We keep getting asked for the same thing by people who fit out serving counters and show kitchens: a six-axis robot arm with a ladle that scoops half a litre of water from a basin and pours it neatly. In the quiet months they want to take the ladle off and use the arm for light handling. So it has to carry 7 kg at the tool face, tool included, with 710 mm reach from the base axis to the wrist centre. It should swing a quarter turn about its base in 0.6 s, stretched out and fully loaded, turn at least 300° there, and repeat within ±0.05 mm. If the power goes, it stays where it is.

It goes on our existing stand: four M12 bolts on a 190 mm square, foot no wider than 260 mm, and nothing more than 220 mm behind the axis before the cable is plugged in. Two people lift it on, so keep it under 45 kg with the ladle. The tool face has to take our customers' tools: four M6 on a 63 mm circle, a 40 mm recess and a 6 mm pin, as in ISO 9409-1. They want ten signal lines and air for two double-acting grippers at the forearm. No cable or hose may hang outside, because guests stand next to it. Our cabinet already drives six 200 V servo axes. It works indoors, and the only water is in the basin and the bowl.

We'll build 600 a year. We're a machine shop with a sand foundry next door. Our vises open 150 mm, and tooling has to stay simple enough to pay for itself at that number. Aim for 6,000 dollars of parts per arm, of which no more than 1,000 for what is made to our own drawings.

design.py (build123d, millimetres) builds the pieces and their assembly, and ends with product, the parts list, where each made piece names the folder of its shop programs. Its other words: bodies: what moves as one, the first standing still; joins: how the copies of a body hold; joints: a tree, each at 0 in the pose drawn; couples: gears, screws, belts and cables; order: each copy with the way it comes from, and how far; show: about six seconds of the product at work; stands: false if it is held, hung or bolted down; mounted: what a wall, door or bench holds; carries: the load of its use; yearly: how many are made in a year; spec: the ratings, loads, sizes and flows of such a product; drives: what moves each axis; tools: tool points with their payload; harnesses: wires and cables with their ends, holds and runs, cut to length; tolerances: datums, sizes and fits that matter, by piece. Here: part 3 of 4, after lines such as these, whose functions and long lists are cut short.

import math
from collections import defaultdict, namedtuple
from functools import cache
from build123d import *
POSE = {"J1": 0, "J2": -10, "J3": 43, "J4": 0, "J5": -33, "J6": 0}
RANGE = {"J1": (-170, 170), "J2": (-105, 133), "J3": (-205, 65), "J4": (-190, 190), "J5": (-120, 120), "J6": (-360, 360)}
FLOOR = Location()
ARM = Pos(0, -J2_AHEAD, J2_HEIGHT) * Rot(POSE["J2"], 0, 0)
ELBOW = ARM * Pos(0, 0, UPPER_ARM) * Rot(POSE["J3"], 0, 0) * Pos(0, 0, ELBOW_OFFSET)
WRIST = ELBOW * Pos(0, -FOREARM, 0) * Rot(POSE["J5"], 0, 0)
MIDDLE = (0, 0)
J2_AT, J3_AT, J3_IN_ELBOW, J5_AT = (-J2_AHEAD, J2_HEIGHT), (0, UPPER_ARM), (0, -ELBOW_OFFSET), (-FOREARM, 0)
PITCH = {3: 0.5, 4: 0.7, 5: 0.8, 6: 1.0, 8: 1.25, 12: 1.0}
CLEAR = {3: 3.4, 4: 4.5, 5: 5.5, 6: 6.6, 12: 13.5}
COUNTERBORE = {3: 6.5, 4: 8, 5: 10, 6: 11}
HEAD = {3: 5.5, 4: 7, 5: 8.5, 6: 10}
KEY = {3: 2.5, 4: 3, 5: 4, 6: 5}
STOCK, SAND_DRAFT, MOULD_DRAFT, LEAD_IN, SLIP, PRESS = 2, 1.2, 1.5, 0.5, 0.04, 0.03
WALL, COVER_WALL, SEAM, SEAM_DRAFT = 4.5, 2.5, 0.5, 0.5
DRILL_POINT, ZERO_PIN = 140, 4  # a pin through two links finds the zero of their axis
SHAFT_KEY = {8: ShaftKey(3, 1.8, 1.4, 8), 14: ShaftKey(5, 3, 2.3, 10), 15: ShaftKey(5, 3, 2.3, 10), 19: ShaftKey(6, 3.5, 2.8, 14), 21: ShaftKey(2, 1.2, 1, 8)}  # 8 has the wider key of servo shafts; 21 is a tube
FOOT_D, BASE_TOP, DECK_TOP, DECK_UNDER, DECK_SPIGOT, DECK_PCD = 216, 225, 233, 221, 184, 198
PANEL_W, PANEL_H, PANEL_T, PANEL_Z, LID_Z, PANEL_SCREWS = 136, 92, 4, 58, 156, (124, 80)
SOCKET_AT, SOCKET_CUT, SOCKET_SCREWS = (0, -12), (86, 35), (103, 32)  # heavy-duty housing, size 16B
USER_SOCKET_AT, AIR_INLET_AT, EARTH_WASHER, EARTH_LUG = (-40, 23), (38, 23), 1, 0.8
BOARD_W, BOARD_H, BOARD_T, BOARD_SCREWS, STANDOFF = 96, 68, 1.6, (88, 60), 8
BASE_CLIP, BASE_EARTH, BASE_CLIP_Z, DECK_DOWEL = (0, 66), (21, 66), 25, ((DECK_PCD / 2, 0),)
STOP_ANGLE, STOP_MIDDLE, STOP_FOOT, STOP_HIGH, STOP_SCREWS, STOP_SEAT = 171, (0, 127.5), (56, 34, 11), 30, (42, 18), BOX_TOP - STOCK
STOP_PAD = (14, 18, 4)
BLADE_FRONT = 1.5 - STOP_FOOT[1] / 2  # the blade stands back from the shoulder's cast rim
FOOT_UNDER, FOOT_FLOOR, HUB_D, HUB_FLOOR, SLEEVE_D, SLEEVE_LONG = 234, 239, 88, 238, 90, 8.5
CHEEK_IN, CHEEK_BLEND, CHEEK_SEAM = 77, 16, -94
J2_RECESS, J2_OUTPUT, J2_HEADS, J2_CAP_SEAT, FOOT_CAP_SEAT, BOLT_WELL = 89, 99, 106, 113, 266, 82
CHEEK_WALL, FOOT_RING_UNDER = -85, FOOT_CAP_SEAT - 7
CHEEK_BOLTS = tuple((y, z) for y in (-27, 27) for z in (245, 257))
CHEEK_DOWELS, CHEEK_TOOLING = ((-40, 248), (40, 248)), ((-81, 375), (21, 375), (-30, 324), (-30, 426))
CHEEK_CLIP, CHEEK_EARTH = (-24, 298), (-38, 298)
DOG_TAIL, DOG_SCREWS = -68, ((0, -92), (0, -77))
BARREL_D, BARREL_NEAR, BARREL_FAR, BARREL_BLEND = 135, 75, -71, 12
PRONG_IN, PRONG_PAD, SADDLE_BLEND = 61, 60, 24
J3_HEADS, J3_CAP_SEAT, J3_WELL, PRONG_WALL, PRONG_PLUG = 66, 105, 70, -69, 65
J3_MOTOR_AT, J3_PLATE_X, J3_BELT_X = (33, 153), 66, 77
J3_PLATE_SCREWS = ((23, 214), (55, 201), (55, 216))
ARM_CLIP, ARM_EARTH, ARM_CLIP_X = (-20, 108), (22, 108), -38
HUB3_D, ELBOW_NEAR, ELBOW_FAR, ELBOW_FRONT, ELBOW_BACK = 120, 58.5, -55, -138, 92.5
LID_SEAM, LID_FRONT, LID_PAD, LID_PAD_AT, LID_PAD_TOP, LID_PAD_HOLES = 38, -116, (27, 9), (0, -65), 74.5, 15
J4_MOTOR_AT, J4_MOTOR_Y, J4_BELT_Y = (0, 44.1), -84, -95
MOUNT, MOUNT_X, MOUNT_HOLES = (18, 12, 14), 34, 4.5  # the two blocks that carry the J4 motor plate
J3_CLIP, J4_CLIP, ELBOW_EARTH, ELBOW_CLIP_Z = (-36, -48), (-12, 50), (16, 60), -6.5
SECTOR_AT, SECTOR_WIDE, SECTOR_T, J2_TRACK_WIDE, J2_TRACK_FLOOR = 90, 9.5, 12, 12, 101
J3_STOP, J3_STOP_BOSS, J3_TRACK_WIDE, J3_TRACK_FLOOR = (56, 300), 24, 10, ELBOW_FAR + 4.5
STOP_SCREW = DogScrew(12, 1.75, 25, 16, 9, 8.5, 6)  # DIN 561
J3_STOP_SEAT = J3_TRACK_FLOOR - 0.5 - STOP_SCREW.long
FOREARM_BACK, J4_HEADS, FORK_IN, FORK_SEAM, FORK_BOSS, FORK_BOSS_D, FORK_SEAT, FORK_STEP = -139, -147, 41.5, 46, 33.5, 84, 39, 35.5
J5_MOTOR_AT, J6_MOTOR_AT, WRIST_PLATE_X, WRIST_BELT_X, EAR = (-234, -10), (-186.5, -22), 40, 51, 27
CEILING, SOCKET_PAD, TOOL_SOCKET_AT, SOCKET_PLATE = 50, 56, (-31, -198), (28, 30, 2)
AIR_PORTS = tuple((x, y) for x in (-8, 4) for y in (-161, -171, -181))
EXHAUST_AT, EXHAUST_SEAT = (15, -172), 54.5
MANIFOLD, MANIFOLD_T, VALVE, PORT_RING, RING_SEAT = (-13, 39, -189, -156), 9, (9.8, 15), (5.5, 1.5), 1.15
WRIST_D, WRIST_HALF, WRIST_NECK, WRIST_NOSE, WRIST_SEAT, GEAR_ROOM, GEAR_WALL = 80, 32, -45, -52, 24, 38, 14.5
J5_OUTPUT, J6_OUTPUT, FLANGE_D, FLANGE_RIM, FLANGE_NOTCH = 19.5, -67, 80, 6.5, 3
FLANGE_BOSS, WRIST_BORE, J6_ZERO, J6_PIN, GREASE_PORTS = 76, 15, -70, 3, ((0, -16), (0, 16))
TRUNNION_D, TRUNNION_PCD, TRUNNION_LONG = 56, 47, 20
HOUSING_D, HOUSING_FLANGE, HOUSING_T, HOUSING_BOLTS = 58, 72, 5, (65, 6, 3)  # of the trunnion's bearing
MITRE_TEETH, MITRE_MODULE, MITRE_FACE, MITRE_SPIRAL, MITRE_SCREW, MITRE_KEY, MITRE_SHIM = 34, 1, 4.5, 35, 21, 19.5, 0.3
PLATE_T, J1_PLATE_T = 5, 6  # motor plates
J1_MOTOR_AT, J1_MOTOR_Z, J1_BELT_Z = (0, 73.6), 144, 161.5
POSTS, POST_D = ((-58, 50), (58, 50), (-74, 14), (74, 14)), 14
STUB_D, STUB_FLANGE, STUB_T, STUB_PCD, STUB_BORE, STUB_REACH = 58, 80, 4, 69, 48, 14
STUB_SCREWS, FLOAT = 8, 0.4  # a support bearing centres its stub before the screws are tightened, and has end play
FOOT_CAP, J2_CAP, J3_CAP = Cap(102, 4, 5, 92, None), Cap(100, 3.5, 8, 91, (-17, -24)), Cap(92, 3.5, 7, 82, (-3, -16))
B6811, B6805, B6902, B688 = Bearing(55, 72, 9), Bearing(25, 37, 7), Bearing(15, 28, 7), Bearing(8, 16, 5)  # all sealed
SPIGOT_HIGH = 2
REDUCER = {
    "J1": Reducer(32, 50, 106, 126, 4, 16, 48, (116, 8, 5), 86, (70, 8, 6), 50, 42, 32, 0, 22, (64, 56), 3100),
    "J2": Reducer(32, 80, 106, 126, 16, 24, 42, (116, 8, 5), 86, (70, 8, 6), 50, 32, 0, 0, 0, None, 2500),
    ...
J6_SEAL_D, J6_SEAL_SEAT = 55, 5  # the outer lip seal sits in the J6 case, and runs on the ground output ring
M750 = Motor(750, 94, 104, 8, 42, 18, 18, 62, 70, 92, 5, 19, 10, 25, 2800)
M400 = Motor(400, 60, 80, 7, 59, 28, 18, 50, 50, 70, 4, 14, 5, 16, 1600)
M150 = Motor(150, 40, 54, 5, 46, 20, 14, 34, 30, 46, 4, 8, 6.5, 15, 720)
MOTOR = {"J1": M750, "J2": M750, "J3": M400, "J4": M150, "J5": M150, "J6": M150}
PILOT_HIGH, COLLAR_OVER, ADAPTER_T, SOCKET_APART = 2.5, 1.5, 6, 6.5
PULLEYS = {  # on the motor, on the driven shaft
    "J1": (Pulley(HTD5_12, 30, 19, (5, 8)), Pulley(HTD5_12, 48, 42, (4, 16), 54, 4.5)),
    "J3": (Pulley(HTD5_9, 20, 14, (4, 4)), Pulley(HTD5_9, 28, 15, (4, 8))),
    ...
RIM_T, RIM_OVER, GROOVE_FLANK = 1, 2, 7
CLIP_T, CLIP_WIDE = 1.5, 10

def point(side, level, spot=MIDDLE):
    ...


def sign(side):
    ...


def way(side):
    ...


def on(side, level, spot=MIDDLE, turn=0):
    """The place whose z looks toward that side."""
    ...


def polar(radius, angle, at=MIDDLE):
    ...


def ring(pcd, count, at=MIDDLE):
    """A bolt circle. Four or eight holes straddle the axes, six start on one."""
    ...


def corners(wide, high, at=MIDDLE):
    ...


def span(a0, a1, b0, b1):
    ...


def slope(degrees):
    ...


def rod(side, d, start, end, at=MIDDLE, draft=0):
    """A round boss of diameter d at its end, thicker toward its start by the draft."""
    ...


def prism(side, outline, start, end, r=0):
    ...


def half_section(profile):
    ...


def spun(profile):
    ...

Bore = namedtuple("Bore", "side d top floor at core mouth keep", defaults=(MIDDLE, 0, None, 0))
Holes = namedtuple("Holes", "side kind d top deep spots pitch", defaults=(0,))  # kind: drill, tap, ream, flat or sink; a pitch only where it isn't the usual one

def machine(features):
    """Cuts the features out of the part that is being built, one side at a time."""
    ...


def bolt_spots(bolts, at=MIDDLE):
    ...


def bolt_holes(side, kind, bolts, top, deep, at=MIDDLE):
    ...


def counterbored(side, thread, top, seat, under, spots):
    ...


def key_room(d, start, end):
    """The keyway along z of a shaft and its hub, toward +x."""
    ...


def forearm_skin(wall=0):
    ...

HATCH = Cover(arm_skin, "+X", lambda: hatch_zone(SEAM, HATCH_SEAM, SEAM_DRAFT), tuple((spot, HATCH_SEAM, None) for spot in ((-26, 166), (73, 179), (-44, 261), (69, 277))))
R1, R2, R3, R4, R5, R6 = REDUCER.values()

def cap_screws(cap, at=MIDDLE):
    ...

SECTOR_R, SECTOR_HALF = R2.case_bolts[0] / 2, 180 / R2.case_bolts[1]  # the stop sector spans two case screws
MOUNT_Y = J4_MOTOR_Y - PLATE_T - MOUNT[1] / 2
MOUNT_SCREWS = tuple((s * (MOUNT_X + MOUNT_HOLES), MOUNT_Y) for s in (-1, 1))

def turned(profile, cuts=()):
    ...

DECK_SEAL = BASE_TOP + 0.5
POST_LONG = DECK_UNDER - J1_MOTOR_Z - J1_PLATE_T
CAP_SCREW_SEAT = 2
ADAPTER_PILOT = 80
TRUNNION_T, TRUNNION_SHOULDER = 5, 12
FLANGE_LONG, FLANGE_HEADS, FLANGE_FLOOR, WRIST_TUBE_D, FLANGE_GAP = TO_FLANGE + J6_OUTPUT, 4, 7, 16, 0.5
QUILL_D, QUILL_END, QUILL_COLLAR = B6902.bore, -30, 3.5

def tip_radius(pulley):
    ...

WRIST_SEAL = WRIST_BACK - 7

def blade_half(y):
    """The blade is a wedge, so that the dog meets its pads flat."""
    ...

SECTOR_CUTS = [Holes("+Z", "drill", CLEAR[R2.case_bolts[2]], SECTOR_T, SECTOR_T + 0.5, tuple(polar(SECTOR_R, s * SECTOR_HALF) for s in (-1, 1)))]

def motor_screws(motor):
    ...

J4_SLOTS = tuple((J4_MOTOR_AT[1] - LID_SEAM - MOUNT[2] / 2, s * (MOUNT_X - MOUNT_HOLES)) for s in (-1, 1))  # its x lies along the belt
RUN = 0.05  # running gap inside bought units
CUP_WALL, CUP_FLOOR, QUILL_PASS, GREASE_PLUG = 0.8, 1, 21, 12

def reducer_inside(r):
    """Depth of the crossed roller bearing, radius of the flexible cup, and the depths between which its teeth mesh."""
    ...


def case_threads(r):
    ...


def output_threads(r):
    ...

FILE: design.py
def input_threads(r):
    if r is R3:
        return [Holes("+Z", "tap", 5, QUILL_END, r.long + QUILL_END, (MIDDLE,))]
    return [Holes("-Z", "tap", p.screw[0], -r.collar[1], r.collar[1] - r.long - 0.3, ring(p.pcd, 4)) for axis, (_, p) in PULLEYS.items() if REDUCER[axis] is r and p.pcd]


def plain(threads):
    return [thread._replace(kind="flat") for thread in threads]


def make_reducer_case(r):
    """Ring gear and outer ring of the crossed roller bearing."""
    rollers, cup, teeth, end = reducer_inside(r)
    body, flange, race, shaft = (r.body - SLIP) / 2, (r.flange - SLIP) / 2, r.output / 2 + RUN, r.shaft / 2 + RUN
    hub = [(r.hub[0] / 2, -r.long, LEAD_IN), (r.hub[0] / 2, r.hub[1] - r.long)] if r.hub[1] else []
    profile = [(shaft, -r.long), *hub, (body, r.hub[1] - r.long, LEAD_IN), (body, -r.back), (flange, -r.back), (flange, -r.front), (body, -r.front), (body, -1, LEAD_IN), (race, -1),
               (race, 2 - rollers / 2), (race + 2, -rollers / 2), (race, -2 - rollers / 2), (race, 0.3 - rollers), (max(race, cup) + 1, 0.3 - rollers), (max(race, cup) + 1, -teeth),
               (cup + RUN, -teeth), (cup + RUN, -end - 0.5), (shaft, -end - 0.5)]
    seat = [Bore("-Z", ADAPTER_PILOT, -r.long, 2 - r.long)] if r is R2 else [Bore("+Z", J6_SEAL_D, -1, -J6_SEAL_SEAT, mouth=-1)] if r is R6 else []
    side, face = ("-Z", -r.back) if r is R5 else ("+Z", -r.front)
    heads = [Holes(side, "flat", COUNTERBORE[r.case_bolts[2]], face, r.sunk, bolt_spots(r.case_bolts))] if r.sunk else []
    return turned(profile, [bolt_holes("+Z", "flat", r.case_bolts, -r.front, r.back - r.front), *heads, *seat, *case_threads(r)])


def make_reducer_output(r):
    """Inner ring of the crossed roller bearing, with the flexible cup."""
    rollers, cup, _, end = reducer_inside(r)
    race, spigot, floor = r.output / 2, (r.spigot - SLIP) / 2, -rollers - CUP_FLOOR
    hole = (QUILL_PASS if r is R3 else GREASE_PLUG if r is R2 else r.bore) / 2
    profile = [(hole, floor), (cup - CUP_WALL, floor), (cup - CUP_WALL, -end), (cup, -end), (cup, -rollers), (race, -rollers), (race, -2 - rollers / 2), (race + 2, -rollers / 2),
               (race, 2 - rollers / 2), (race, 0), (spigot, 0), (spigot, SPIGOT_HIGH, LEAD_IN), (hole, SPIGOT_HIGH)]
    return turned(profile, plain(output_threads(r)[:1]))


def cam_front(r):
    return -reducer_inside(r)[0] - CUP_FLOOR - 0.2


J2_MOTOR_FACE = -R2.long - ADAPTER_T


def make_wave_generator(r):
    _, cup, teeth, end = reducer_inside(r)
    shaft, cam, front, back = r.shaft / 2 - 0.01, cup - CUP_WALL - RUN, cam_front(r), -r.long - r.tail
    collar = [(shaft, -r.collar[1]), (r.collar[0] / 2, -r.collar[1]), (r.collar[0] / 2, -r.long - 0.3), (shaft, -r.long - 0.3)] if r.collar else []
    with BuildPart() as piece:
        revolve(half_section([(r.bore / 2, back), (shaft, back, 0.3), *collar, (shaft, -end - 0.3), (cam, -end - 0.3), (cam, -teeth), (shaft, -teeth), (shaft, front, 0.3), (r.bore / 2, front)]), Axis.Z)
        if r is R2:  # keyed to the motor's shaft, and drawn against its collar by an end screw
            web = J2_MOTOR_FACE + M750.shaft_long + 0.2
            add([rod("+Z", M750.shaft + 2 * COLLAR_OVER + 1, back, J2_MOTOR_FACE + M750.collar), rod("+Z", M750.shaft, back, web), rod("+Z", CLEAR[6], web, front), key_room(M750.shaft, back, web)], mode=Mode.SUBTRACT)
        elif r is R3:
            add([rod("+Z", QUILL_D, QUILL_END, front), key_room(QUILL_D, QUILL_END, front)], mode=Mode.SUBTRACT)
        elif r.shaft in SHAFT_KEY:
            add(key_room(r.shaft, back, -r.collar[1]), mode=Mode.SUBTRACT)
        machine(plain(input_threads(r)))
    return piece.part


def motor_frame(m, start, end):
    with BuildPart() as frame:
        with BuildSketch(Plane.XY.offset(-end)):
            Rectangle(m.side, m.side)
            Circle(m.corner / 2, mode=Mode.INTERSECT)
            if start:
                with PolarLocations(m.pcd / 2 + 5, 4, 45):
                    SlotCenterToCenter(10, HEAD[m.screw] + 1, mode=Mode.SUBTRACT)
        extrude(amount=end - start)
    return frame.part


def make_motor_stator(m):
    """Flange, front bearing and winding."""
    end = m.flange + m.stator
    with BuildPart() as piece:
        add([motor_frame(m, 0, m.flange), motor_frame(m, m.flange, end), rod("+Z", m.pilot - SLIP, 0, PILOT_HIGH)])
        add([rod("+Z", m.shaft + 2 * RUN, -end, PILOT_HIGH), rod("+Z", m.side / 2 + 1, -end, -m.flange - 3)], mode=Mode.SUBTRACT)
        machine([Holes("+Z", "flat", CLEAR[m.screw], 0, m.flange, motor_screws(m))])
    return piece.part


def make_motor_brake(m):
    start = m.flange + m.stator
    with BuildPart() as piece:
        add(motor_frame(m, start, start + m.brake))
        add([rod("+Z", m.shaft + 2 * RUN, -start - m.brake, -start), rod("+Z", 0.6 * m.side + 1, -start - m.brake, 4 - start - m.brake)], mode=Mode.SUBTRACT)
    return piece.part


def motor_socket(m, power):
    """The mouth of the power or the encoder socket."""
    return Vector(SOCKET_APART * (1 if power else -1), m.cap / 2 + 2.5, -(m.flange + m.stator + m.brake + 5))


def make_motor_encoder(m):
    start = m.flange + m.stator + m.brake
    mouth = motor_socket(m, True)
    with BuildPart() as piece:
        add(spun([(0, -start - m.encoder), (m.cap / 2 - 4, -start - m.encoder, 1), (m.cap / 2 - 4, -start - 7), (m.cap / 2, -start - 7, 1), (m.cap / 2, -start), (0, -start)]))
        add(prism("+Y", corners(4 * SOCKET_APART - 1, 10, (0, mouth.Z)), 0, mouth.Y))
        add(rod("+Z", m.shaft + 11, -start, 4 - start - m.encoder), mode=Mode.SUBTRACT)
        add([prism("+Y", corners(10.4, 7.4, (mouth.X, mouth.Z)), mouth.Y - 6.3, mouth.Y), prism("+Y", corners(10.4, 4.7, (-mouth.X, mouth.Z)), mouth.Y - 3.3, mouth.Y)], mode=Mode.SUBTRACT)
    return piece.part


def rotor_threads(m):
    return [Holes("+Z", "tap", 6, m.shaft_long, 16, (MIDDLE,))] * (m is M750)


def make_motor_rotor(m):
    """Shaft, magnets, brake disc and code disc."""
    r, magnets, brake = m.shaft / 2 - 0.01, -m.flange - m.stator, -m.flange - m.stator - m.brake
    with BuildPart() as piece:
        revolve(half_section([(0, brake - 8), (r + 4, brake - 8), (r + 4, brake - 7), (r, brake - 7), (r, brake + 0.8), (0.3 * m.side, brake + 0.8), (0.3 * m.side, brake + 3.8), (r, brake + 3.8),
                              (r, magnets + 0.2), (m.side / 4, magnets + 0.2), (m.side / 4, -m.flange - 3.2), (r, -m.flange - 3.2), (r, m.shaft_long, LEAD_IN), (0, m.shaft_long)]), Axis.Z)
        add(rod("+Z", m.shaft + 2 * COLLAR_OVER, PILOT_HIGH + 0.2, m.collar))
        add(key_room(m.shaft, m.collar, m.shaft_long), mode=Mode.SUBTRACT)
        machine(plain(rotor_threads(m)))
    return piece.part


def belt_length(pulleys, apart):
    a, b = (p.teeth * p.belt.pitch for p in pulleys)
    return round((2 * apart + (a + b) / 2 + ((a - b) / math.tau) ** 2 / apart) / pulleys[0].belt.pitch) * pulleys[0].belt.pitch


def make_belt(pulleys, apart):  # its teeth are left off
    """From the motor's pulley along x to the other."""
    belt = pulleys[0].belt

    def loop(over):
        a, b = (tip_radius(p) + over for p in pulleys)
        angle = math.degrees(math.acos((a - b) / apart))
        here, there = [polar(a, t) for t in (angle, 180, -angle)], [polar(b, t, (apart, 0)) for t in (-angle, 0, angle)]
        return Wire([Edge.make_three_point_arc(*here), Edge.make_line(here[2], there[0]), Edge.make_three_point_arc(*there), Edge.make_line(there[2], here[0])])

    with BuildPart() as piece:
        extrude(Face(loop(belt.back), [loop(0.02)]), belt.wide / 2, both=True)
    return piece.part


MITRE_R = MITRE_TEETH * MITRE_MODULE / 2
MITRE_HUB = 28


def mitre_threads(bore):
    return [Holes(side, "tap", 3, MITRE_HUB / 2, (MITRE_HUB - bore) / 2 + 0.5, ((0, MITRE_SCREW),)) for side in ("+X", "+Y")]


def make_mitre_gear(bore):
    """Spiral teeth on a 45 degree cone whose apex is the origin. The two gears are of opposite hands."""
    m, k, inner, hand = MITRE_MODULE, math.sqrt(0.5), 1 - MITRE_FACE / (MITRE_R * math.sqrt(2)), 1 if bore == R6.shaft else -1
    flank = ((-1.25, 0.38), (0, 0.83), (0.5, 1.04), (1.3, 1.42))

    def gap(part):
        points = [(rise, -wide) for rise, wide in flank[::-1]] + list(flank)
        turn = hand * math.degrees(math.log(part) * slope(MITRE_SPIRAL) / k)
        return Wire.make_polygon([Vector(MITRE_R + rise * m * k, wide * m, MITRE_R - rise * m * k) * part for rise, wide in points]).rotate(Axis.Z, turn)

    tip, root = (MITRE_R + m * k, MITRE_R - m * k), (MITRE_R - 2 * m * k, MITRE_R + 2 * m * k)
    with BuildPart() as gear:
        revolve(half_section([(bore / 2, root[1] * inner), (root[0] * inner, root[1] * inner), (tip[0] * inner, tip[1] * inner), tip, root, (MITRE_HUB / 2, root[1]),
                              (MITRE_HUB / 2, WRIST_SEAT - 0.6), (bore / 2 + 1.2, WRIST_SEAT - 0.6), (bore / 2 + 1.2, WRIST_SEAT), (bore / 2, WRIST_SEAT)]), Axis.Z)
        with PolarLocations(0, MITRE_TEETH, 180 / MITRE_TEETH * (bore == R6.shaft)):
            add(Solid.make_loft([gap(inner - 0.03), gap((inner + 1) / 2), gap(1.03)]), mode=Mode.SUBTRACT)
        add(key_room(bore, 0, WRIST_SEAT), mode=Mode.SUBTRACT)
        machine(plain(mitre_threads(bore)))
    return gear.part


def make_ring(bore, d, wide):
    with BuildPart() as piece:
        with BuildSketch():
            Circle(d / 2)
            Circle(bore / 2, mode=Mode.SUBTRACT)
        extrude(amount=wide)
    return piece.part


def make_bearing_ring(b, outer):
    """The balls are drawn as a rib of the inner ring in the outer ring's groove."""
    land, rib, half = b.bore / 2 + 0.16 * (b.d - b.bore) + RUN * outer, 0.04 * (b.d - b.bore), b.wide / 2
    seat = b.d / 2 if outer else b.bore / 2
    return turned([(seat, 0, 0.3), (seat, b.wide, 0.3), (land, b.wide), (land, half + rib), (land + rib, half), (land, half - rib), (land, 0)])


def make_lip_seal(shaft, d, wide):
    """Drawn free: the lip is under the shaft's size, the rubber jacket over the bore's."""
    r, lip, jacket, edge = shaft / 2, shaft / 2 - 0.25, d / 2 + 0.1, 0.35 * wide
    return turned([(lip, edge), (r + 1, edge), (r + 1.6, wide - 1), (d / 2 - 1, wide - 1), (d / 2 - 1, 0), (jacket, 0), (jacket, wide), (r + 0.6, wide), (lip, edge + 0.8)])


def make_wear_sleeve():
    """The J1 seal's track, with a 20 degree lead-in for the lip."""
    bore, r = (HUB_D - PRESS) / 2, SLEEVE_D / 2
    return turned([(bore, 0, 0.3), (r, 0), (r, SLEEVE_LONG - 1.5), (r - 1.5 * slope(20), SLEEVE_LONG), (bore, SLEEVE_LONG)])


def make_pin_hole_plug():
    return turned([(0, -3.5), (ZERO_PIN / 2 + 0.2, -3.5, LEAD_IN), (ZERO_PIN / 2 + 0.2, 0), (3.2, 0), (3.2, 2, LEAD_IN), (0, 2)])


def make_grease_plug():
    with BuildPart() as plug:
        revolve(half_section([(0, -8), (GREASE_PLUG / 2, -8, LEAD_IN), (GREASE_PLUG / 2, 0), (8.5, 0), (8.5, 3, LEAD_IN), (0, 3)]), Axis.Z)
        with BuildSketch(Plane.XY.offset(3)):
            RegularPolygon(3, 6, major_radius=False)
        extrude(amount=-5, mode=Mode.SUBTRACT)
    return plug.part


def make_face_seal(bore, d, high):
    """A V-ring, drawn free: the opposite face bends its lip back."""
    return turned([(bore / 2, 0), (d / 2, 0), (d / 2, 2.5), (bore / 2 + 1.5, 2.5), (d / 2, high - 0.8), (d / 2 - 0.5, high), (bore / 2, 3)])


def make_screw(standard, thread, long):
    r, tip = thread / 2, 0.12 * thread
    shank = [(0, -long), (r, -long, tip)]
    with BuildPart() as screw:
        if standard == "ISO4762":
            top, key = thread, KEY[thread]
            revolve(half_section(shank + [(r, 0), (HEAD[thread] / 2, 0), (HEAD[thread] / 2, top, 0.1 * thread), (0, top)]), Axis.Z)
        elif standard == "ISO7380":
            top, key = 0.55 * thread, KEY[thread] - 0.5
            revolve(half_section(shank + [(r, 0), (0.95 * thread, 0), (0.95 * thread, 0.08 * thread), (0.86 * thread, 0.22 * thread), (0.39 * thread, top), (0, top)]), Axis.Z)
        elif standard == "ISO10642":
            top, key = 0, KEY[thread] - 0.5
            revolve(half_section(shank + [(r, -0.62 * thread), (1.12 * thread, 0), (0, 0)]), Axis.Z)
        else:
            top, key = 0, r
            revolve(half_section(shank + [(r, 0), (0, 0)]), Axis.Z)
        with BuildSketch(Plane.XY.offset(top)):
            RegularPolygon(key / 2, 6, major_radius=False)
        extrude(amount=-0.4 * thread if standard == "ISO7380" else -0.52 * thread, mode=Mode.SUBTRACT)
    return screw.part


def make_dog_screw(size):
    r, shank = size.thread / 2, size.long - size.point_long
    with BuildPart() as screw:
        revolve(half_section([(0, -size.long), (size.point / 2, -size.long, 0.3), (size.point / 2, -shank), (r, -shank, 1), (r, 0), (0, 0)]), Axis.Z)
        with BuildSketch():
            RegularPolygon(size.flats / 2, 6, major_radius=False)
        extrude(amount=size.head)
    return screw.part


def make_dowel(d, long):
    return turned([(0, 0), (d / 2, 0, LEAD_IN), (d / 2, long, LEAD_IN), (0, long)])


def clip_eye(bundle):
    """The middle of a P-clip's eye, from its screw."""
    return Vector(bundle / 2 + CLIP_T + 6, 0, bundle / 2 + CLIP_T)


def make_clip(bundle):
    middle = clip_eye(bundle)
    with BuildPart() as clip:
        with BuildSketch(Plane.XZ):
            with Locations((-5, 0)):
                Rectangle(middle.X + 5, CLIP_T, align=Align.MIN)
            with Locations((middle.X, middle.Z)):
                Circle(middle.Z)
                Circle(bundle / 2, mode=Mode.SUBTRACT)
        extrude(amount=CLIP_WIDE / 2, both=True)
        add(rod("+Z", CLEAR[4], 0, CLIP_T), mode=Mode.SUBTRACT)
    return clip.part


TIE_MOUNT_HIGH, TIE_SLOT_AT = 7, -8


def make_tie_mount():
    with BuildPart() as mount:
        add(prism("+Z", span(-6, 6, TIE_SLOT_AT - 5, 6), 0, TIE_MOUNT_HIGH, 1.5))
        add(prism("+X", corners(5.4, 2, (TIE_SLOT_AT, TIE_MOUNT_HIGH - 3)), -6, 6), mode=Mode.SUBTRACT)
        machine(counterbored("+Z", 4, TIE_MOUNT_HIGH, CLIP_T, 0, (MIDDLE,)))
    return mount.part


EARTH_BLOCK, EARTH_BLOCK_AT = (16, 12, 14), (14, 0)


def make_earth_block():
    """Six push-in terminals on a metal foot, which bonds the casting that it is screwed to."""
    long, wide, high = EARTH_BLOCK
    with BuildPart() as block:
        add([prism("+Z", span(-5, EARTH_BLOCK_AT[0], -5, 5), 0, EARTH_LUG, 2), prism("+Z", corners(long, wide, EARTH_BLOCK_AT), 0, high, 1)])
        add(rod("+Z", CLEAR[4], 0, EARTH_LUG), mode=Mode.SUBTRACT)
    return block.part


SOCKET_TAIL = 9


def make_round_socket():
    """M12, twelve poles, screwed in from the front by its M16 x 1.5 neck."""
    with BuildPart() as socket:
        revolve(half_section([(0, -SOCKET_TAIL), (8, -SOCKET_TAIL, LEAD_IN), (8, 0), (7, 0), (7, 13, LEAD_IN), (5.4, 13), (5.4, 5), (4.2, 5), (4.2, 12), (0, 12)]), Axis.Z)
        with BuildSketch():
            RegularPolygon(8.5, 6, major_radius=False, rotation=15)
        extrude(amount=3)
    return socket.part


def make_nut(thread, flats, high):
    with BuildPart() as nut:
        with BuildSketch():
            RegularPolygon(flats / 2, 6, major_radius=False)
            Circle(thread / 2, mode=Mode.SUBTRACT)
        extrude(amount=high)
    return nut.part


INSERT_DEEP = 14


def make_main_socket():
    with BuildPart() as socket:
        add([prism("+Z", corners(113, 43), 0, 4, 4), prism("+Z", corners(93, 43), 4, 28, 5), prism("+Z", corners(83, 34), -INSERT_DEEP, 0, 3)])
        add(prism("+Z", corners(85, 35), 16, 28, 3), mode=Mode.SUBTRACT)
        add([rod("+Y", 6, s * 21, s * 26, (x, 18)) for s in (-1, 1) for x in (-30, 30)])
        machine([Holes("+Z", "flat", CLEAR[4], 4, 4, corners(*SOCKET_SCREWS))])
    return socket.part


def make_air_inlet():
    with BuildPart() as fitting:
        revolve(half_section([(2, -14), (6, -14, LEAD_IN), (6, 0), (5, 0), (5, 12, LEAD_IN), (2, 12)]), Axis.Z)
        with BuildSketch():
            RegularPolygon(7, 6, major_radius=False)
            Circle(2, mode=Mode.SUBTRACT)
        extrude(amount=5)
    return fitting.part


VALVE_THREADS = [Holes("+Z", "tap", 6, CEILING, MANIFOLD_T, (EXHAUST_AT,))]
VALVE_FRONT, VALVE_INLET, VALVE_PLUG = -196, (30, -203, 35), (12, 36)


def make_valve_block():
    """Three 5/2 solenoid valves of the 10 mm class under a manifold, whose outlets lie in O-ring seats under the forearm's ports."""
    far, near, front, _ = MANIFOLD
    under = CEILING - MANIFOLD_T
    with BuildPart() as valves:
        add(prism("+Z", span(*MANIFOLD), under, CEILING, 2))
        add([prism("+Z", span(far, near, y - VALVE[0] / 2, y + VALVE[0] / 2), under - VALVE[1], under, 1) for _, y in AIR_PORTS[:3]])
        add([prism("+Z", span(4, near - 1, VALVE_FRONT, front + 2.5), under - 12, under + 2, 2), rod("+Y", 9, VALVE_FRONT, VALVE_INLET[1], VALVE_INLET[::2])])
        add(prism("+Y", corners(10.3, 5, VALVE_PLUG), VALVE_FRONT + 4.8, VALVE_FRONT), mode=Mode.SUBTRACT)
        machine([Holes("+Z", "flat", PORT_RING[0] + 2 * PORT_RING[1], CEILING, RING_SEAT, AIR_PORTS), Holes("+Z", "flat", 2.5, CEILING, 6, AIR_PORTS),
                 *plain(VALVE_THREADS), Holes("-Y", "flat", 2.5, VALVE_INLET[1], 12, (VALVE_INLET[::2],))])
    return valves.part


def make_port_o_ring():
    with BuildPart() as piece:
        Torus(sum(PORT_RING) / 2, PORT_RING[1] / 2)
    return piece.part


def make_exhaust_screw():
    """A vented low-head screw: it draws the manifold to its seat, and the valves blow off through it."""
    with BuildPart() as screw:
        revolve(half_section([(1.25, -12), (3, -12, LEAD_IN), (3, 0), (HEAD[6] / 2, 0), (HEAD[6] / 2, 4, LEAD_IN), (1.25, 4)]), Axis.Z)
        with BuildSketch(Plane.XY.offset(4)):
            RegularPolygon(2, 6, major_radius=False)
        extrude(amount=-3, mode=Mode.SUBTRACT)
    return screw.part


def make_standoff():
    with BuildPart() as standoff:
        with BuildSketch():
            RegularPolygon(2.75, 6, major_radius=False)
        extrude(amount=STANDOFF)
        add(rod("+Z", 3, -PANEL_T, 0))
        add(rod("+Z", 3, 2, STANDOFF), mode=Mode.SUBTRACT)
    return standoff.part


# ================================================================ the pieces and how they go together
WHITE, BLUE = "#e9e9e5 paint", "#1263d2 paint"
PIECES, PLACES, BODIES, JOINS = {}, defaultdict(list), defaultdict(list), []
JOINTS, COUPLES, DRIVES, HOLDS, EARTHS = [], [], [], {}, {}
PARENT = {"J1": "base", "J2": "shoulder", "J3": "upper arm", "J4": "elbow", "J5": "forearm", "J6": "wrist"}
CHILD = {"J1": "shoulder", "J2": "upper arm", "J3": "elbow", "J4": "forearm", "J5": "wrist", "J6": "flange"}
# Black screws are grade 12.9. Those of drives, pulleys and stops go in with threadlocker.
SCREW_NAMES = {"ISO4762": "Cap screw", "ISO7380": "Button screw", "ISO10642": "Countersunk screw", "ISO4026": "Set screw"}


def numbers(vector):
    return [round(value, 4) for value in vector]


def heading(frame, side):
    return ((frame * Pos(way(side) if isinstance(side, str) else Vector(side))).position - frame.position)


def listed(threads):
    return [{"male": False, "d": t.d, "pitch": PITCH[t.d], "from": numbers(point(t.side, t.top, spot)), "to": numbers(point(t.side, t.top - sign(t.side) * t.deep, spot))} for t in threads for spot in t.spots]


def male(d, pitch, long):
    return [{"male": True, "d": d, "pitch": pitch, "from": [0, 0, 0], "to": [0, 0, -long]}]


def female(d, pitch, long):
    return [{"male": False, "d": d, "pitch": pitch, "from": [0, 0, 0], "to": [0, 0, long]}]


def made(names, material, finish):
    for name in names:
        PIECES[name] = {"folder": name.lower().replace(" ", "_"), "material": material, "finish": finish}


def bought(name, sold_as, finish, material="steel", **more):
    PIECES[name] = {"bought": sold_as, "finish": finish, "material": material, **more}


def pulley_name(p):
    return f"Pulley {p.belt.pitch}M z{p.teeth} bore {p.bore}"


made(("Base", "Shoulder", "Side cheek", "Upper arm", "Elbow", "Forearm"), "aluminium A356", WHITE)
made(("Cheek cover", "Arm cover", "Belt hatch", "Elbow lid", "Near forearm cover", "Far forearm cover", "Nose plug"), "ABS", WHITE)
made(("Foot cap", "Shoulder cap", "Elbow cap"), "aluminium 6061-T6", WHITE)
made(("Deck", "Wrist body"), "aluminium 6061-T6", BLUE)
made(("Nose ring",), "aluminium 6061-T6", "black anodised aluminium")
made(("Bearing stub", "Motor adapter", "Motor post", "Trunnion", "Bearing housing", "Bearing carrier", "Plate mount", *(pulley_name(p) for pair in PULLEYS.values() for p in pair)), "aluminium 6061-T6", "aluminium")
made(("J1 motor plate", "J3 motor plate", "J4 motor plate", "Wrist motor plate", "Connector panel", "Battery lid", "Bottom plate"), "mild steel S235", "zinc steel")
made(("J1 guide tube", "J4 guide tube"), "PA6", "white plastic")
made(("Stop block", "Stop dog"), "alloy steel 42CrMo4", WHITE)
made(("Rod holder",), "stainless steel 303", "blackened steel")
made(("Gear shaft", "J3 input shaft"), "steel C45", "blackened steel")
made(("Socket plate", "Wrist tube", "Ladle rod", "Bowl"), "stainless steel 304", "stainless steel")
made(("Tool flange", "Tool disc"), "stainless steel 303", "stainless steel")
made(("Backup board",), "FR4", "green plastic")
made(("Stop sector",), "alloy steel 42CrMo4", "blackened steel")
for axis, r in REDUCER.items():
    sold = f"strain wave reducer with crossed roller bearing, size {r.size}, {r.ratio}:1, case {r.flange} x {r.long}" + ", hollow" * bool(r.bore)
    bought(f"{axis} ring gear", sold, WHITE if r in (R3, R5) else "blackened steel", grams=round(r.shares[0] * r.grams), threads=listed(case_threads(r)))
    bought(f"{axis} flexspline", sold, "steel", grams=round(r.shares[1] * r.grams), threads=listed(output_threads(r)))
    bought(f"{axis} wave generator", sold, "steel", grams=round(r.shares[2] * r.grams), threads=listed(input_threads(r)))

for m in (M750, M400, M150):
    for part, finish, share in (("stator", "black paint", 0.52), ("rotor", "steel", 0.2), ("brake", "dark grey paint", 0.22), ("encoder", "black plastic", 0.06)):
        bought(f"Motor {m.watts} W {part}", f"AC servo motor 200 V {m.watts} W, 6000 rpm, with keyway, 24 V brake and absolute encoder", finish,
               grams=round(share * m.grams), threads=listed(rotor_threads(m) * (part == "rotor")))
for code, b in (("6811", B6811), ("6805", B6805), ("6902", B6902), ("688", B688)):
    for part in ("inner", "outer"):
        bought(f"Bearing {code} {part}", "ball bearing 6811-2RS, 55 x 72 x 9" if b is B6811 else f"BEARING {code}", "steel")
for bore in (B688.bore, R6.shaft):
    bought(f"Mitre gear bore {bore}", f"spiral mitre gear, hardened and ground, module 1, 34 teeth, bore {bore} with keyway", "steel", threads=listed(mitre_threads(bore)))
LIP_SEALS = {"J1 lip seal": (SLEEVE_D, R1.body, 7), "J6 lip seal": (R6.output, J6_SEAL_D, 4), "Tube lip seal": (WRIST_TUBE_D, WRIST_TUBE_D + 6, 4)}
FACE_SEALS = {"J2 face seal": (116, 130, 7), "J3 face seal": (80, 92, 5.7), "J5 face seal": (72, 83, 4.1)}
for name, sizes in (LIP_SEALS | FACE_SEALS).items():
    bought(name, ("rotary shaft seal" if name in LIP_SEALS else "axial face seal") + " NBR {} x {} x {}".format(*sizes), "black rubber", "rubber NBR")
CLIPS = (12, 10, 9)
for bundle in CLIPS:
    bought(f"Cable clip {bundle}", f"P-clip, nylon, {bundle} mm", "black plastic", "PA6")
bought("Tie mount", "screw mount for a 4.8 mm cable tie, nylon", "black plastic", "PA6")
bought("Main socket", "heavy-duty bulkhead connector 16B: earth, a power module (30 poles, 250 V 10 A, AWG26 to 16), a screened signal module (36 poles, AWG28 to 22)", "grey paint", "aluminium", grams=260)
bought("Signal socket", "M12 panel socket, 12 poles, 30 V 1.5 A", "nickel", "brass", grams=16, threads=male(16, 1.5, SOCKET_TAIL))
bought("Socket nut", "lock nut M16x1.5", "nickel", "brass", threads=female(16, 1.5, 4))
bought("Air inlet", "push-in bulkhead fitting 4 mm, M12x1", "nickel", "brass", threads=male(12, 1, 14))
bought("Valve block", "manifold with three 5/2 solenoid valves 24 V 1 W", "aluminium", "aluminium", grams=150, threads=listed(VALVE_THREADS))
bought("Port O-ring", "ORING {}x{}".format(*PORT_RING), "black rubber", "rubber NBR")
bought("Exhaust screw", "vented low-head cap screw M6 x 12, bore 2.5", "stainless steel", "stainless steel", threads=male(6, PITCH[6], 12))
bought("Inlet nut", "lock nut M12x1 of the bulkhead fitting", "nickel", "brass", threads=female(12, 1, 4))
bought("Standoff", "hexagon standoff M3 x 8, male and female", "brass", "brass", threads=male(3, PITCH[3], PANEL_T) + listed([Holes("+Z", "tap", 3, STANDOFF, STANDOFF - 2, (MIDDLE,))]))
bought("Earth block", "earth terminal block with screw foot, six push-in terminals 0.14 to 1.5 mm2", "green plastic", "brass", grams=9)
bought("Earth screw", "ISO4762 M4x8", "zinc steel")
bought("Earth lock washer", "serrated lock washer DIN 6798 M4", "zinc steel")
bought("Wear sleeve", f"shaft wear sleeve {HUB_D} x {SLEEVE_D} x {SLEEVE_LONG}, hardened and plunge ground", "stainless steel", "stainless steel")
bought("Stop pad", "buffer pad, polyurethane 90 Shore A, {} x {} x {}".format(*STOP_PAD), "black rubber", "rubber PU")
bought("Stop screw", f"hexagon set screw with dog point DIN 561 M{STOP_SCREW.thread} x {STOP_SCREW.long}, 8.8, with thread lock", "blackened steel",
       threads=male(STOP_SCREW.thread, STOP_SCREW.pitch, STOP_SCREW.long - STOP_SCREW.point_long))
bought("Pin hole plug", f"blanking plug for a {ZERO_PIN} mm hole", "black rubber", "rubber NBR")
bought("Grease plug", "screw plug DIN 908 M12x1 with sealant", "zinc steel", threads=male(GREASE_PLUG, 1, 8))
bought("Gear shim", f"shim ring {R6.shaft} x {R6.collar[0]} x {MITRE_SHIM}, picked for the backlash", "steel")


def place(name, body, where):
    """Adds a copy and gives its name."""
    PLACES[name].append(where)
    BODIES[body].append(f"{name}-{len(PLACES[name])}")
    return BODIES[body][-1]


def last(name):
    return f"{name}-{len(PLACES[name])}"


def step(copies, frame, *moves):
    """The copies come in backward along these moves, given from their place outward in that frame."""
    path = [heading(frame, move) for move in moves]
    how = {"path": [numbers(move) for move in path]} if len(path) > 1 else {"from": numbers(path[0].normalized()), "travel": round(path[0].length, 1)}
    return [{"put": copies, **how}]


def put(name, body, where, travel=60):
    """One copy that comes in along its own z."""
    return step([place(name, body, where)], where, (0, 0, travel))


def group(name, steps, frame, *moves):
    return [{"group": name, "steps": steps}] + step(["@" + name], frame, *moves)


def screws(thread, long, body, frame, side, level, spots, standard="ISO4762", beyond=2, moves=()):
    name = f"{SCREW_NAMES[standard]} M{thread}x{long}"
    PIECES[name] = {"bought": f"{standard} M{thread}x{long}", "finish": "stainless steel" if standard == "ISO7380" or body == "flange" and thread > 3 else "blackened steel"}
    return step([place(name, body, frame * on(side, level, spot)) for spot in spots], frame, way(side) * (long + beyond), *moves)


def dowels(d, long, body, frame, side, level, spots, into):
    name = f"Dowel {d}x{long}"
    PIECES[name] = {"bought": f"ISO2338 {d}x{long}"}
    copies = [place(name, body, frame * on(side, level, spot)) for spot in spots]
    JOINS.extend([copy, into, "press"] for copy in copies)
    return step(copies, frame, way(side) * long)


def pressed(name, body, where, into, travel=30, how="press"):
    """Pressed in, or bonded: metal with retaining compound, nylon with epoxy, rubber with contact cement."""
    steps = put(name, body, where, travel)
    JOINS.append([last(name), into, how])
    return steps


def bearing(code, where, housing_body, shaft_body, tight, seat, travel=30):
    """The tight ring is pressed to its seat, and the other one slides."""
    rings = {part: place(f"Bearing {code} {part}", body, where) for part, body in (("outer", housing_body), ("inner", shaft_body))}
    JOINS.append([rings[tight], seat, "press"])
    return step(list(rings.values()), where, (0, 0, travel))


def key_in(d, body, shaft, level):
    """A parallel key with its middle at that level of a shaft."""
    key = SHAFT_KEY[d]
    name = f"Key {key.wide}x{key.long}"
    bought(name, f"parallel key DIN 6885 B {key.wide} x {key.wide} x {key.long}", "steel")
    return put(name, body, shaft * on("+X", d / 2 - key.sunk, (0, level)), 25)


def set_screws(d, screw, body, hub, level=0):
    """One bears on the key, and one on the shaft a quarter turn on."""
    key, spot = SHAFT_KEY[d], ((0, level),)
    return [s for side, tip in (("+X", key.wide - key.sunk), ("+Y", -0.01)) for s in screws(*screw, body, hub, side, d / 2 + tip + screw[1], spot, "ISO4026")]


def earthed(name, body, where, block=True):
    """An earth block, or a wire's lug, on a serrated washer on bare metal."""
    seat = where * Pos(0, 0, EARTH_WASHER)
    steps = put("Earth lock washer", body, where) + (put("Earth block", body, seat) if block else []) + put("Earth screw", body, seat * Pos(0, 0, EARTH_LUG))
    EARTHS[name] = last("Earth block" if block else "Earth screw"), seat
    return steps


def hinge(name, parent, child, where, **more):
    JOINTS.append({"name": name, "type": "hinge", "on": parent, "moves": child, "at": numbers(where.position), "axis": numbers(heading(where, "+Z")), **more})


AXES = {"J1": on("+Z", BASE_TOP), "J2": ARM * on("+X", J2_OUTPUT), "J3": ARM * on("+X", PRONG_PAD, J3_AT), "J4": ELBOW * on("-Y", FOREARM_BACK),
        "J5": WRIST * on("+X", J5_OUTPUT), "J6": WRIST * on("-Y", J6_OUTPUT)}
for axis, where in AXES.items():
    hinge(axis, PARENT[axis], CHILD[axis], where, range=[end - POSE[axis] for end in RANGE[axis]])


def reducer(axis, case, case_body, output):
    """The three parts of a strain wave unit, and the hinge of its wave generator."""
    r, on_parent = REDUCER[axis], case_body == PARENT[axis]
    parts = [place(f"{axis} ring gear", case_body, case), place(f"{axis} flexspline", CHILD[axis] if on_parent else PARENT[axis], output), place(f"{axis} wave generator", f"{axis} input", case)]
    carrier = "upper arm" if axis == "J3" else case_body
    along = round(heading(case, "+Z").dot(heading(AXES[axis], "+Z")))
    hinge(f"{axis} input", carrier, f"{axis} input", case * Pos(0, 0, -0.7 * r.long))
    ratio = -r.ratio if on_parent else r.ratio + (carrier != case_body)
    COUPLES.append({"follows": f"{axis} input", "drive": axis, "ratio": along * ratio, "between": [parts[2], parts[1 if on_parent else 0]], "unit": True})
    return parts


def motor(axis, body, where):
    m, rotor_body = MOTOR[axis], "J2 input" if axis == "J2" else f"{axis} rotor"
    parts = [place(f"Motor {m.watts} W {part}", rotor_body if part == "rotor" else body, where) for part in ("stator", "rotor", "brake", "encoder")]
    if axis != "J2":
        hinge(rotor_body, body, rotor_body, where)
    rated, peak, speed = RATINGS[axis]
    DRIVES.append({"joint": axis, "by": parts[:2], "rated": rated, "peak": peak, "speed": speed, "brake": True, **({"with": "J5"} if axis == "J6" else {})})
    MOTORS[axis] = where, parts[3]
    return step(parts, where, (0, 0, -60))


# N m rated and peak, degrees a second. The motors give 2.39, 1.27 and 0.48 N m, three times that at peak, and 6000 rpm;
# the ratios are 80, 80, 71.4, 60, 60 and 42.9. No rating is over three quarters of their product, or over the mean and peak torque that the reducer allows.
# The size 32 wave generators turn at 3750, 4530 and 4170 rpm of the 4800 allowed in grease, the wrist's at 4580 of 6500 and 6830 of 7300.
RATINGS = {"J1": (118, 250, 450), "J2": (137, 330, 340), "J3": (68, 150, 500), "J4": (21, 42, 550), "J5": (21, 39, 550), "J6": (15, 34, 820)}
MOTORS, WHEELS = {}, defaultdict(dict)


def motor_bolts(axis, body, long):
    m = MOTOR[axis]
    return screws(m.screw, long, body, MOTORS[axis][0], "-Z", -m.flange, motor_screws(m), beyond=m.stator + m.brake)


def pulley(axis, driven, body, shaft, level):
    """A pulley at that level of its shaft. The motor's has its rim behind the belt, the other in front."""
    p, outward = PULLEYS[axis][driven], 1 if level > 0 else -1
    same_way = axis in ("J1", "J4")
    where = shaft * Pos(0, 0, level) * Rot(180 * (driven and (outward > 0 or same_way)), 0, 0)
    steps = step([place(pulley_name(p), body, where)], shaft, (0, 0, outward * 25))
    WHEELS[axis][driven] = last(pulley_name(p)), where
    if p.pcd:
        return steps + screws(*p.screw, body, where, "+Z", (p.belt.wide + 1) / 2 - p.sunk, ring(p.pcd, 4))
    return key_in(p.bore, body, where, -RIM_T / 2) + steps + set_screws(p.bore, p.screw, body, where)


def belt(axis, body, driven_joint):
    (small, start), (large, end) = WHEELS[axis][0], WHEELS[axis][1]
    run, name, kind = end.position - start.position, f"{axis} belt", PULLEYS[axis][0].belt
    bought(name, f"timing belt HTD {belt_length(PULLEYS[axis], run.length)}-{kind.pitch}M-{kind.wide}", "black rubber", "rubber CR")
    BELT_SPANS[axis] = run.length
    copy = place(name, body, Plane(start.position, run, heading(start, "+Z")).location)
    COUPLES.append({"follows": f"{axis} rotor", "drive": driven_joint, "between": [small, large], "belt": copy})  # the J6 rotor also turns with J5
    return [{"put": [copy], "in_place": "threaded"}]  # endless: slipped on from the open sides while the motor is slack in its slots


BELT_SPANS = {}


def clip(hold, bundle, body, where, *moves):
    copy = place(f"Cable clip {bundle}", body, where)
    steps = step([copy], where, *moves, (0, 0, 45))
    HOLDS[hold] = {"by": copy, "at": numbers((where * Pos(clip_eye(bundle))).position), "along": numbers(heading(where, "+Y")), "after": copy}
    return steps + screws(4, 8, body, where, "+Z", CLIP_T, (MIDDLE,))


# Covers, caps, rear panels and the socket plate are bedded in silicone sealant, round their screws too.
def close(name, cover, body, frame):
    steps = step([place(name, body, frame)], frame, way(cover.side) * 60)
    for level in sorted({level for _, level, _ in cover.screws}):
        steps += screws(3, 6 if cover.skin is forearm_skin else 8, body, frame, cover.side, level + sign(cover.side) * COVER_WALL, [spot for spot, at, _ in cover.screws if at == level], "ISO7380" if cover is HATCH else "ISO4762")
    return steps


def cap_on(name, cap, body, where, *moves):
    steps = step([place(name, body, where)], where, (0, 0, 12), *moves) + screws(3, 6, body, where, "+Z", CAP_SCREW_SEAT, cap_screws(cap), "ISO7380", 4, moves)
    return steps + (screws(8, 5, body, where, "+Z", 5.2, (cap.port,), "ISO4026") if cap.port else [])


def stub(body, where):
    return put("Bearing stub", body, where) + screws(4, 12, body, where, "+Z", STUB_T, ring(STUB_PCD, STUB_SCREWS))


def bolt_ring(bolts, long, body, frame, side, level, standard="ISO4762", beyond=2):
    return screws(bolts[2], long, body, frame, side, level, bolt_spots(bolts), standard, beyond)


def build_j1():
    unit, drive = AXES["J1"], on("+Z", J1_MOTOR_Z, J1_MOTOR_AT, 90)
    deck = put("Deck", "base", FLOOR) + step(reducer("J1", unit, "base", unit), unit, (0, 0, -60)) + bolt_ring(R1.case_bolts, 20, "base", unit, "-Z", -R1.back)
    deck += pulley("J1", 1, "J1 input", unit, J1_BELT_Z - BASE_TOP)
    deck += step([place("Motor post", "base", on("+Z", DECK_UNDER - POST_LONG, spot)) for spot in POSTS], FLOOR, (0, 0, -30)) + screws(6, 16, "base", FLOOR, "+Z", DECK_TOP - 6, POSTS)
    carried = motor("J1", "base", drive) + put("J1 motor plate", "base", on("+Z", J1_MOTOR_Z, J1_MOTOR_AT)) + motor_bolts("J1", "base", 14) + pulley("J1", 0, "J1 rotor", drive, J1_BELT_Z - J1_MOTOR_Z)
    deck += group("J1 motor", carried, FLOOR, (0, 0, -60)) + screws(6, 16, "base", FLOOR, "-Z", J1_MOTOR_Z, POSTS) + belt("J1", "base", "J1 input")
    deck += pressed("J1 lip seal", "base", on("+Z", DECK_SEAL), "Deck-1")
    steps = put("Base", "base", FLOOR) + put("Tie mount", "base", on("+Z", BASE_CLIP_Z, BASE_CLIP)) + screws(4, 8, "base", FLOOR, "+Z", BASE_CLIP_Z + CLIP_T, (BASE_CLIP,))
    steps += earthed("base", "base", on("+Z", BASE_CLIP_Z, BASE_EARTH))
    steps += dowels(5, 10, "base", FLOOR, "+Z", BASE_TOP - 5.5, DECK_DOWEL, "Base-1")
    steps += group("J1 drive", deck, FLOOR, (0, 0, 22), (0, -35, 0), (0, 0, 170)) + screws(5, 12, "base", FLOOR, "+Z", DECK_TOP - 5, ring(DECK_PCD, 8))
    block = on("+Z", STOP_SEAT, STOP_MIDDLE)
    steps += put("Stop block", "base", block) + screws(6, 16, "base", block, "+Z", STOP_FOOT[2] - 6, corners(*STOP_SCREWS))
    for s in (-1, 1):
        y = BLADE_FRONT + STOP_PAD[0] / 2
        flank = block * Pos(s * blade_half(y), y, STOP_HIGH - STOP_PAD[1] / 2) * Rot(0, 0, s * (STOP_ANGLE - 180))
        steps += pressed("Stop pad", "base", flank * on("+X" if s > 0 else "-X", 0), "Stop block-1", how="glue")
    steps += pressed("J1 guide tube", "shoulder", unit * Pos(0, 0, SPIGOT_HIGH), "J1 flexspline-1", 90, "glue")
    foot = put("Shoulder", "shoulder", FLOOR) + pressed("Wear sleeve", "shoulder", on("-Z", FOOT_UNDER), "Shoulder-1")
    foot += put("Stop dog", "shoulder", FLOOR, -30) + screws(6, 16, "shoulder", FLOOR, "-Z", FOOT_UNDER, DOG_SCREWS, "ISO10642")
    return steps + group("shoulder", foot, FLOOR, (0, 0, 60)) + bolt_ring(R1.output_bolts, 25, "shoulder", FLOOR, "+Z", HUB_FLOOR)


def build_j2():
    unit = AXES["J2"]
    adapter = unit * Pos(0, 0, J2_MOTOR_FACE)
    drive = step(reducer("J2", unit, "upper arm", on("+X", J2_OUTPUT, J2_AT)), unit, (0, 0, 60)) + put("Motor adapter", "upper arm", adapter, -30)
    keyed = motor("J2", "upper arm", adapter) + key_in(M750.shaft, "J2 input", adapter, (M750.collar + M750.shaft_long) / 2)
    drive += group("J2 motor", keyed, unit, (0, 0, -60)) + motor_bolts("J2", "upper arm", 20)
    drive += screws(6, 16, "J2 input", unit, "+Z", cam_front(R2), (MIDDLE,), beyond=25) + put("Grease plug", "shoulder", unit * Pos(0, 0, SPIGOT_HIGH))
    arm = put("Upper arm", "upper arm", ARM) + group("J2 drive", drive, unit, (0, 0, 150))
    sector = unit * Pos(0, 0, -R2.front) * Rot(0, 0, SECTOR_AT)
    others = [spot for spot in bolt_spots(R2.case_bolts) if math.dist(spot, polar(SECTOR_R, SECTOR_AT)) > SECTOR_R / 2]
    arm += screws(R2.case_bolts[2], 16, "upper arm", unit, "+Z", -R2.front, others) + put("Stop sector", "upper arm", sector, 30)
    arm += screws(R2.case_bolts[2], 30, "upper arm", sector, "+Z", SECTOR_T, SECTOR_CUTS[0].spots)
    arm += bearing("6811", ARM * on("-X", BARREL_FAR + B6811.wide), "upper arm", "shoulder", "outer", "Upper arm-1")
    arm += pressed("J2 face seal", "upper arm", ARM * on("-X", BARREL_FAR), "Upper arm-1", how="glue")
    steps = group("upper arm", arm, FLOOR, (-40, 0, 0), (0, 0, 150)) + bolt_ring(R2.output_bolts, 20, "shoulder", on("+X", J2_HEADS, J2_AT), "+Z", 0)
    steps += dowels(5, 10, "shoulder", FLOOR, "-X", 5.5 - CHEEK_IN, CHEEK_DOWELS, "Shoulder-1")
    steps += step([place("Side cheek", "shoulder", FLOOR)], FLOOR, (-60, 0, 0)) + screws(6, 20, "shoulder", FLOOR, "-X", CHEEK_WALL, CHEEK_BOLTS)
    return steps + stub("shoulder", on("-X", CHEEK_WALL, J2_AT))


def build_j3():
    unit, drive = ELBOW * on("+X", PRONG_PAD, J3_IN_ELBOW), ARM * on("+X", J3_PLATE_X, J3_MOTOR_AT, 90)
    elbow = put("Elbow", "elbow", ELBOW) + step(reducer("J3", unit, "elbow", AXES["J3"]), unit, (0, 0, 60)) + bolt_ring(R3.case_bolts, 12, "elbow", unit, "+Z", -R3.front - R3.sunk)
    elbow += bearing("6811", ELBOW * on("-X", ELBOW_FAR + B6811.wide, J3_IN_ELBOW), "elbow", "upper arm", "outer", "Elbow-1")
    elbow += pressed("J3 face seal", "elbow", ELBOW * on("-X", ELBOW_FAR, J3_IN_ELBOW), "Elbow-1", how="glue")
    steps = group("elbow", elbow, ELBOW, (-SPIGOT_HIGH - 0.2, 0, 0), (0, 0, 200)) + bolt_ring(R3.output_bolts, 16, "upper arm", AXES["J3"], "+Z", J3_HEADS - PRONG_PAD)
    steps += pressed("Bearing carrier", "upper arm", AXES["J3"], "Upper arm-1", 60, "glue")
    quill = put("J3 input shaft", "J3 input", unit) + bearing("6902", unit * Pos(0, 0, QUILL_COLLAR), "upper arm", "J3 input", "inner", "J3 input shaft-1")
    quill += pulley("J3", 1, "J3 input", unit, J3_BELT_X - PRONG_PAD) + key_in(QUILL_D, "J3 input", unit, QUILL_END + SHAFT_KEY[QUILL_D].long / 2)
    steps += group("J3 input shaft", quill, unit, (0, 0, 90)) + screws(5, 60, "J3 input", unit, "+Z", R3.nose, (MIDDLE,))
    steps += stub("upper arm", ARM * on("-X", PRONG_WALL, J3_AT)) + put("Stop screw", "upper arm", ARM * on("-X", J3_STOP_SEAT, polar(*J3_STOP, J3_AT)), 30)
    steps += step([place("J3 motor plate", "upper arm", ARM * on("+X", J3_PLATE_X, J3_MOTOR_AT))], ARM, (0.5, 0, 0), (0, -9, 41), (60, 0, 0))
    steps += screws(4, 10, "upper arm", ARM, "+X", J3_PLATE_X + PLATE_T, J3_PLATE_SCREWS)
    steps += group("J3 motor", motor("J3", "upper arm", drive) + pulley("J3", 0, "J3 rotor", drive, J3_BELT_X - J3_PLATE_X), drive, (0, 0, -190))
    return steps + motor_bolts("J3", "upper arm", 12) + belt("J3", "upper arm", "J3 input")


def fasten_arm_harness():
    steps = clip("cheek", CLIPS[0], "shoulder", on("-X", CHEEK_WALL - 4, CHEEK_CLIP)) + earthed("shoulder", "shoulder", on("-X", CHEEK_WALL - 4, CHEEK_EARTH), block=False)
    steps += clip("arm", CLIPS[0], "upper arm", ARM * on("-X", ARM_CLIP_X, ARM_CLIP)) + earthed("arm", "upper arm", ARM * on("-X", ARM_CLIP_X, ARM_EARTH))
    steps += cap_on("Foot cap", FOOT_CAP, "shoulder", on("+Z", FOOT_CAP_SEAT), (0, -170, 0))
    return steps + clip("elbow front", CLIPS[1], "elbow", ELBOW * on("+Z", ELBOW_CLIP_Z, J3_CLIP)) + earthed("elbow", "elbow", ELBOW * on("+Z", ELBOW_CLIP_Z, ELBOW_EARTH))


def build_j4():
    unit, drive = AXES["J4"], ELBOW * on("-Y", J4_MOTOR_Y, J4_MOTOR_AT, -90)
    gear = step(reducer("J4", unit, "elbow", unit), unit, (0, 0, 60)) + pulley("J4", 1, "J4 input", unit, FOREARM_BACK - J4_BELT_Y)
    gear += pressed("J4 guide tube", "forearm", unit * Pos(0, 0, SPIGOT_HIGH), "J4 flexspline-1", 70, "glue")
    steps = group("J4 reducer", gear, unit, (0, 0, 80)) + bolt_ring(R4.case_bolts, 12, "elbow", unit, "+Z", -R4.front)
    mounts = [place("Plate mount", "elbow", ELBOW * on("+Z", LID_SEAM, (s * MOUNT_X, MOUNT_Y), 90 - 90 * s)) for s in (-1, 1)]
    steps += step(mounts, ELBOW, (0, 0, 50)) + screws(4, 20, "elbow", ELBOW, "+Z", LID_SEAM + MOUNT[2], MOUNT_SCREWS)
    carried = motor("J4", "elbow", drive) + put("J4 motor plate", "elbow", drive) + motor_bolts("J4", "elbow", 10) + pulley("J4", 0, "J4 rotor", drive, J4_MOTOR_Y - J4_BELT_Y)
    steps += group("J4 motor", carried, ELBOW, (0, 0, 80)) + screws(4, 16, "elbow", drive, "-Z", 0, J4_SLOTS) + belt("J4", "elbow", "J4 input")
    steps += step([place("Forearm", "forearm", ELBOW)], unit, (0, 0, 40)) + bolt_ring(R4.output_bolts, 16, "forearm", ELBOW, "-Y", J4_HEADS, beyond=130)
    steps += step([place("Nose plug", "forearm", ELBOW)], unit, (0, 0, 140))
    JOINS.append(["Nose plug-1", "Forearm-1", "glue"])  # silicone sealant
    rings = [place("Port O-ring", "forearm", ELBOW * on("+Z", CEILING - RING_SEAT / 2, spot)) for spot in AIR_PORTS]
    steps += group("valves", put("Valve block", "forearm", ELBOW) + step(rings, ELBOW, (0, 0, 10)), ELBOW, (0, 0, -2), (75, 0, 0))
    steps += put("Exhaust screw", "forearm", ELBOW * on("+Z", EXHAUST_SEAT, EXHAUST_AT))
    return steps + screws(5, 5, "forearm", ELBOW, "+Z", 58.5, AIR_PORTS, "ISO4026")  # the ladle needs no air: the ports are plugged, with thread sealant


def build_j5():
    unit, far, seat = ELBOW * on("-X", J5_OUTPUT, J5_AT), WRIST * on("-X", 0), ELBOW * on("-X", -FORK_SEAT, J5_AT)
    trunnion = far * Pos(0, 0, WRIST_SEAT)
    steps = step([place("J5 face seal", "forearm", ELBOW * on("-X", FORK_STEP, J5_AT))], ELBOW, (-10, 0, 0), (0, -100, 0))
    JOINS.append(["J5 face seal-1", "Forearm-1", "glue"])
    body = put("Wrist body", "wrist", WRIST) + pressed("Tube lip seal", "wrist", WRIST * on("+Y", WRIST_SEAL), "Wrist body-1") + screws(5, 5, "wrist", WRIST, "+Y", WRIST_SEAL, GREASE_PORTS, "ISO4026")
    steps += group("wrist body", body, ELBOW, (0, -120, 0))
    gear = step(reducer("J5", unit, "forearm", WRIST * on("-X", J5_OUTPUT)), unit, (0, 0, -60)) + pulley("J5", 1, "J5 input", unit, J5_OUTPUT - WRIST_BELT_X)
    steps += group("J5 reducer", gear, unit, (0, 0, -60)) + bolt_ring(R5.case_bolts, 8, "forearm", unit, "-Z", R5.sunk - R5.back, "ISO7380")
    steps += bolt_ring(R5.output_bolts, 10, "wrist", WRIST, "-X", GEAR_WALL, "ISO10642")
    hinge("J6 shaft", "wrist", "J6 shaft", trunnion)
    cartridge = put("Trunnion", "wrist", trunnion) + bearing("688", trunnion, "wrist", "J6 shaft", "outer", "Trunnion-1", -30)
    cartridge += bearing("688", trunnion * Pos(0, 0, TRUNNION_LONG - B688.wide), "wrist", "J6 shaft", "outer", "Trunnion-1") + put("Gear shaft", "J6 shaft", far)
    JOINS.extend([f"Bearing 688 inner-{k}", "Gear shaft-1", "glue"] for k in (1, 2))  # retaining compound
    cartridge += key_in(B688.bore, "J6 shaft", far, MITRE_KEY) + put("Mitre gear bore 8", "J6 shaft", far, -30) + set_screws(B688.bore, (3, 8), "J6 shaft", far, MITRE_SCREW)
    steps += group("gear cartridge", cartridge, far, (0, 0, 70)) + screws(3, 10, "wrist", trunnion, "+Z", TRUNNION_T, ring(TRUNNION_PCD, 4))
    support = put("Bearing housing", "forearm", seat) + bearing("6805", trunnion * Pos(0, 0, TRUNNION_SHOULDER), "forearm", "wrist", "outer", "Bearing housing-1", -30)
    steps += group("J5 support", support, seat, (0, 0, 50)) + bolt_ring(HOUSING_BOLTS, 10, "forearm", seat, "+Z", HOUSING_T, "ISO7380")
    return steps + pulley("J6", 1, "J6 shaft", far, WRIST_BELT_X)
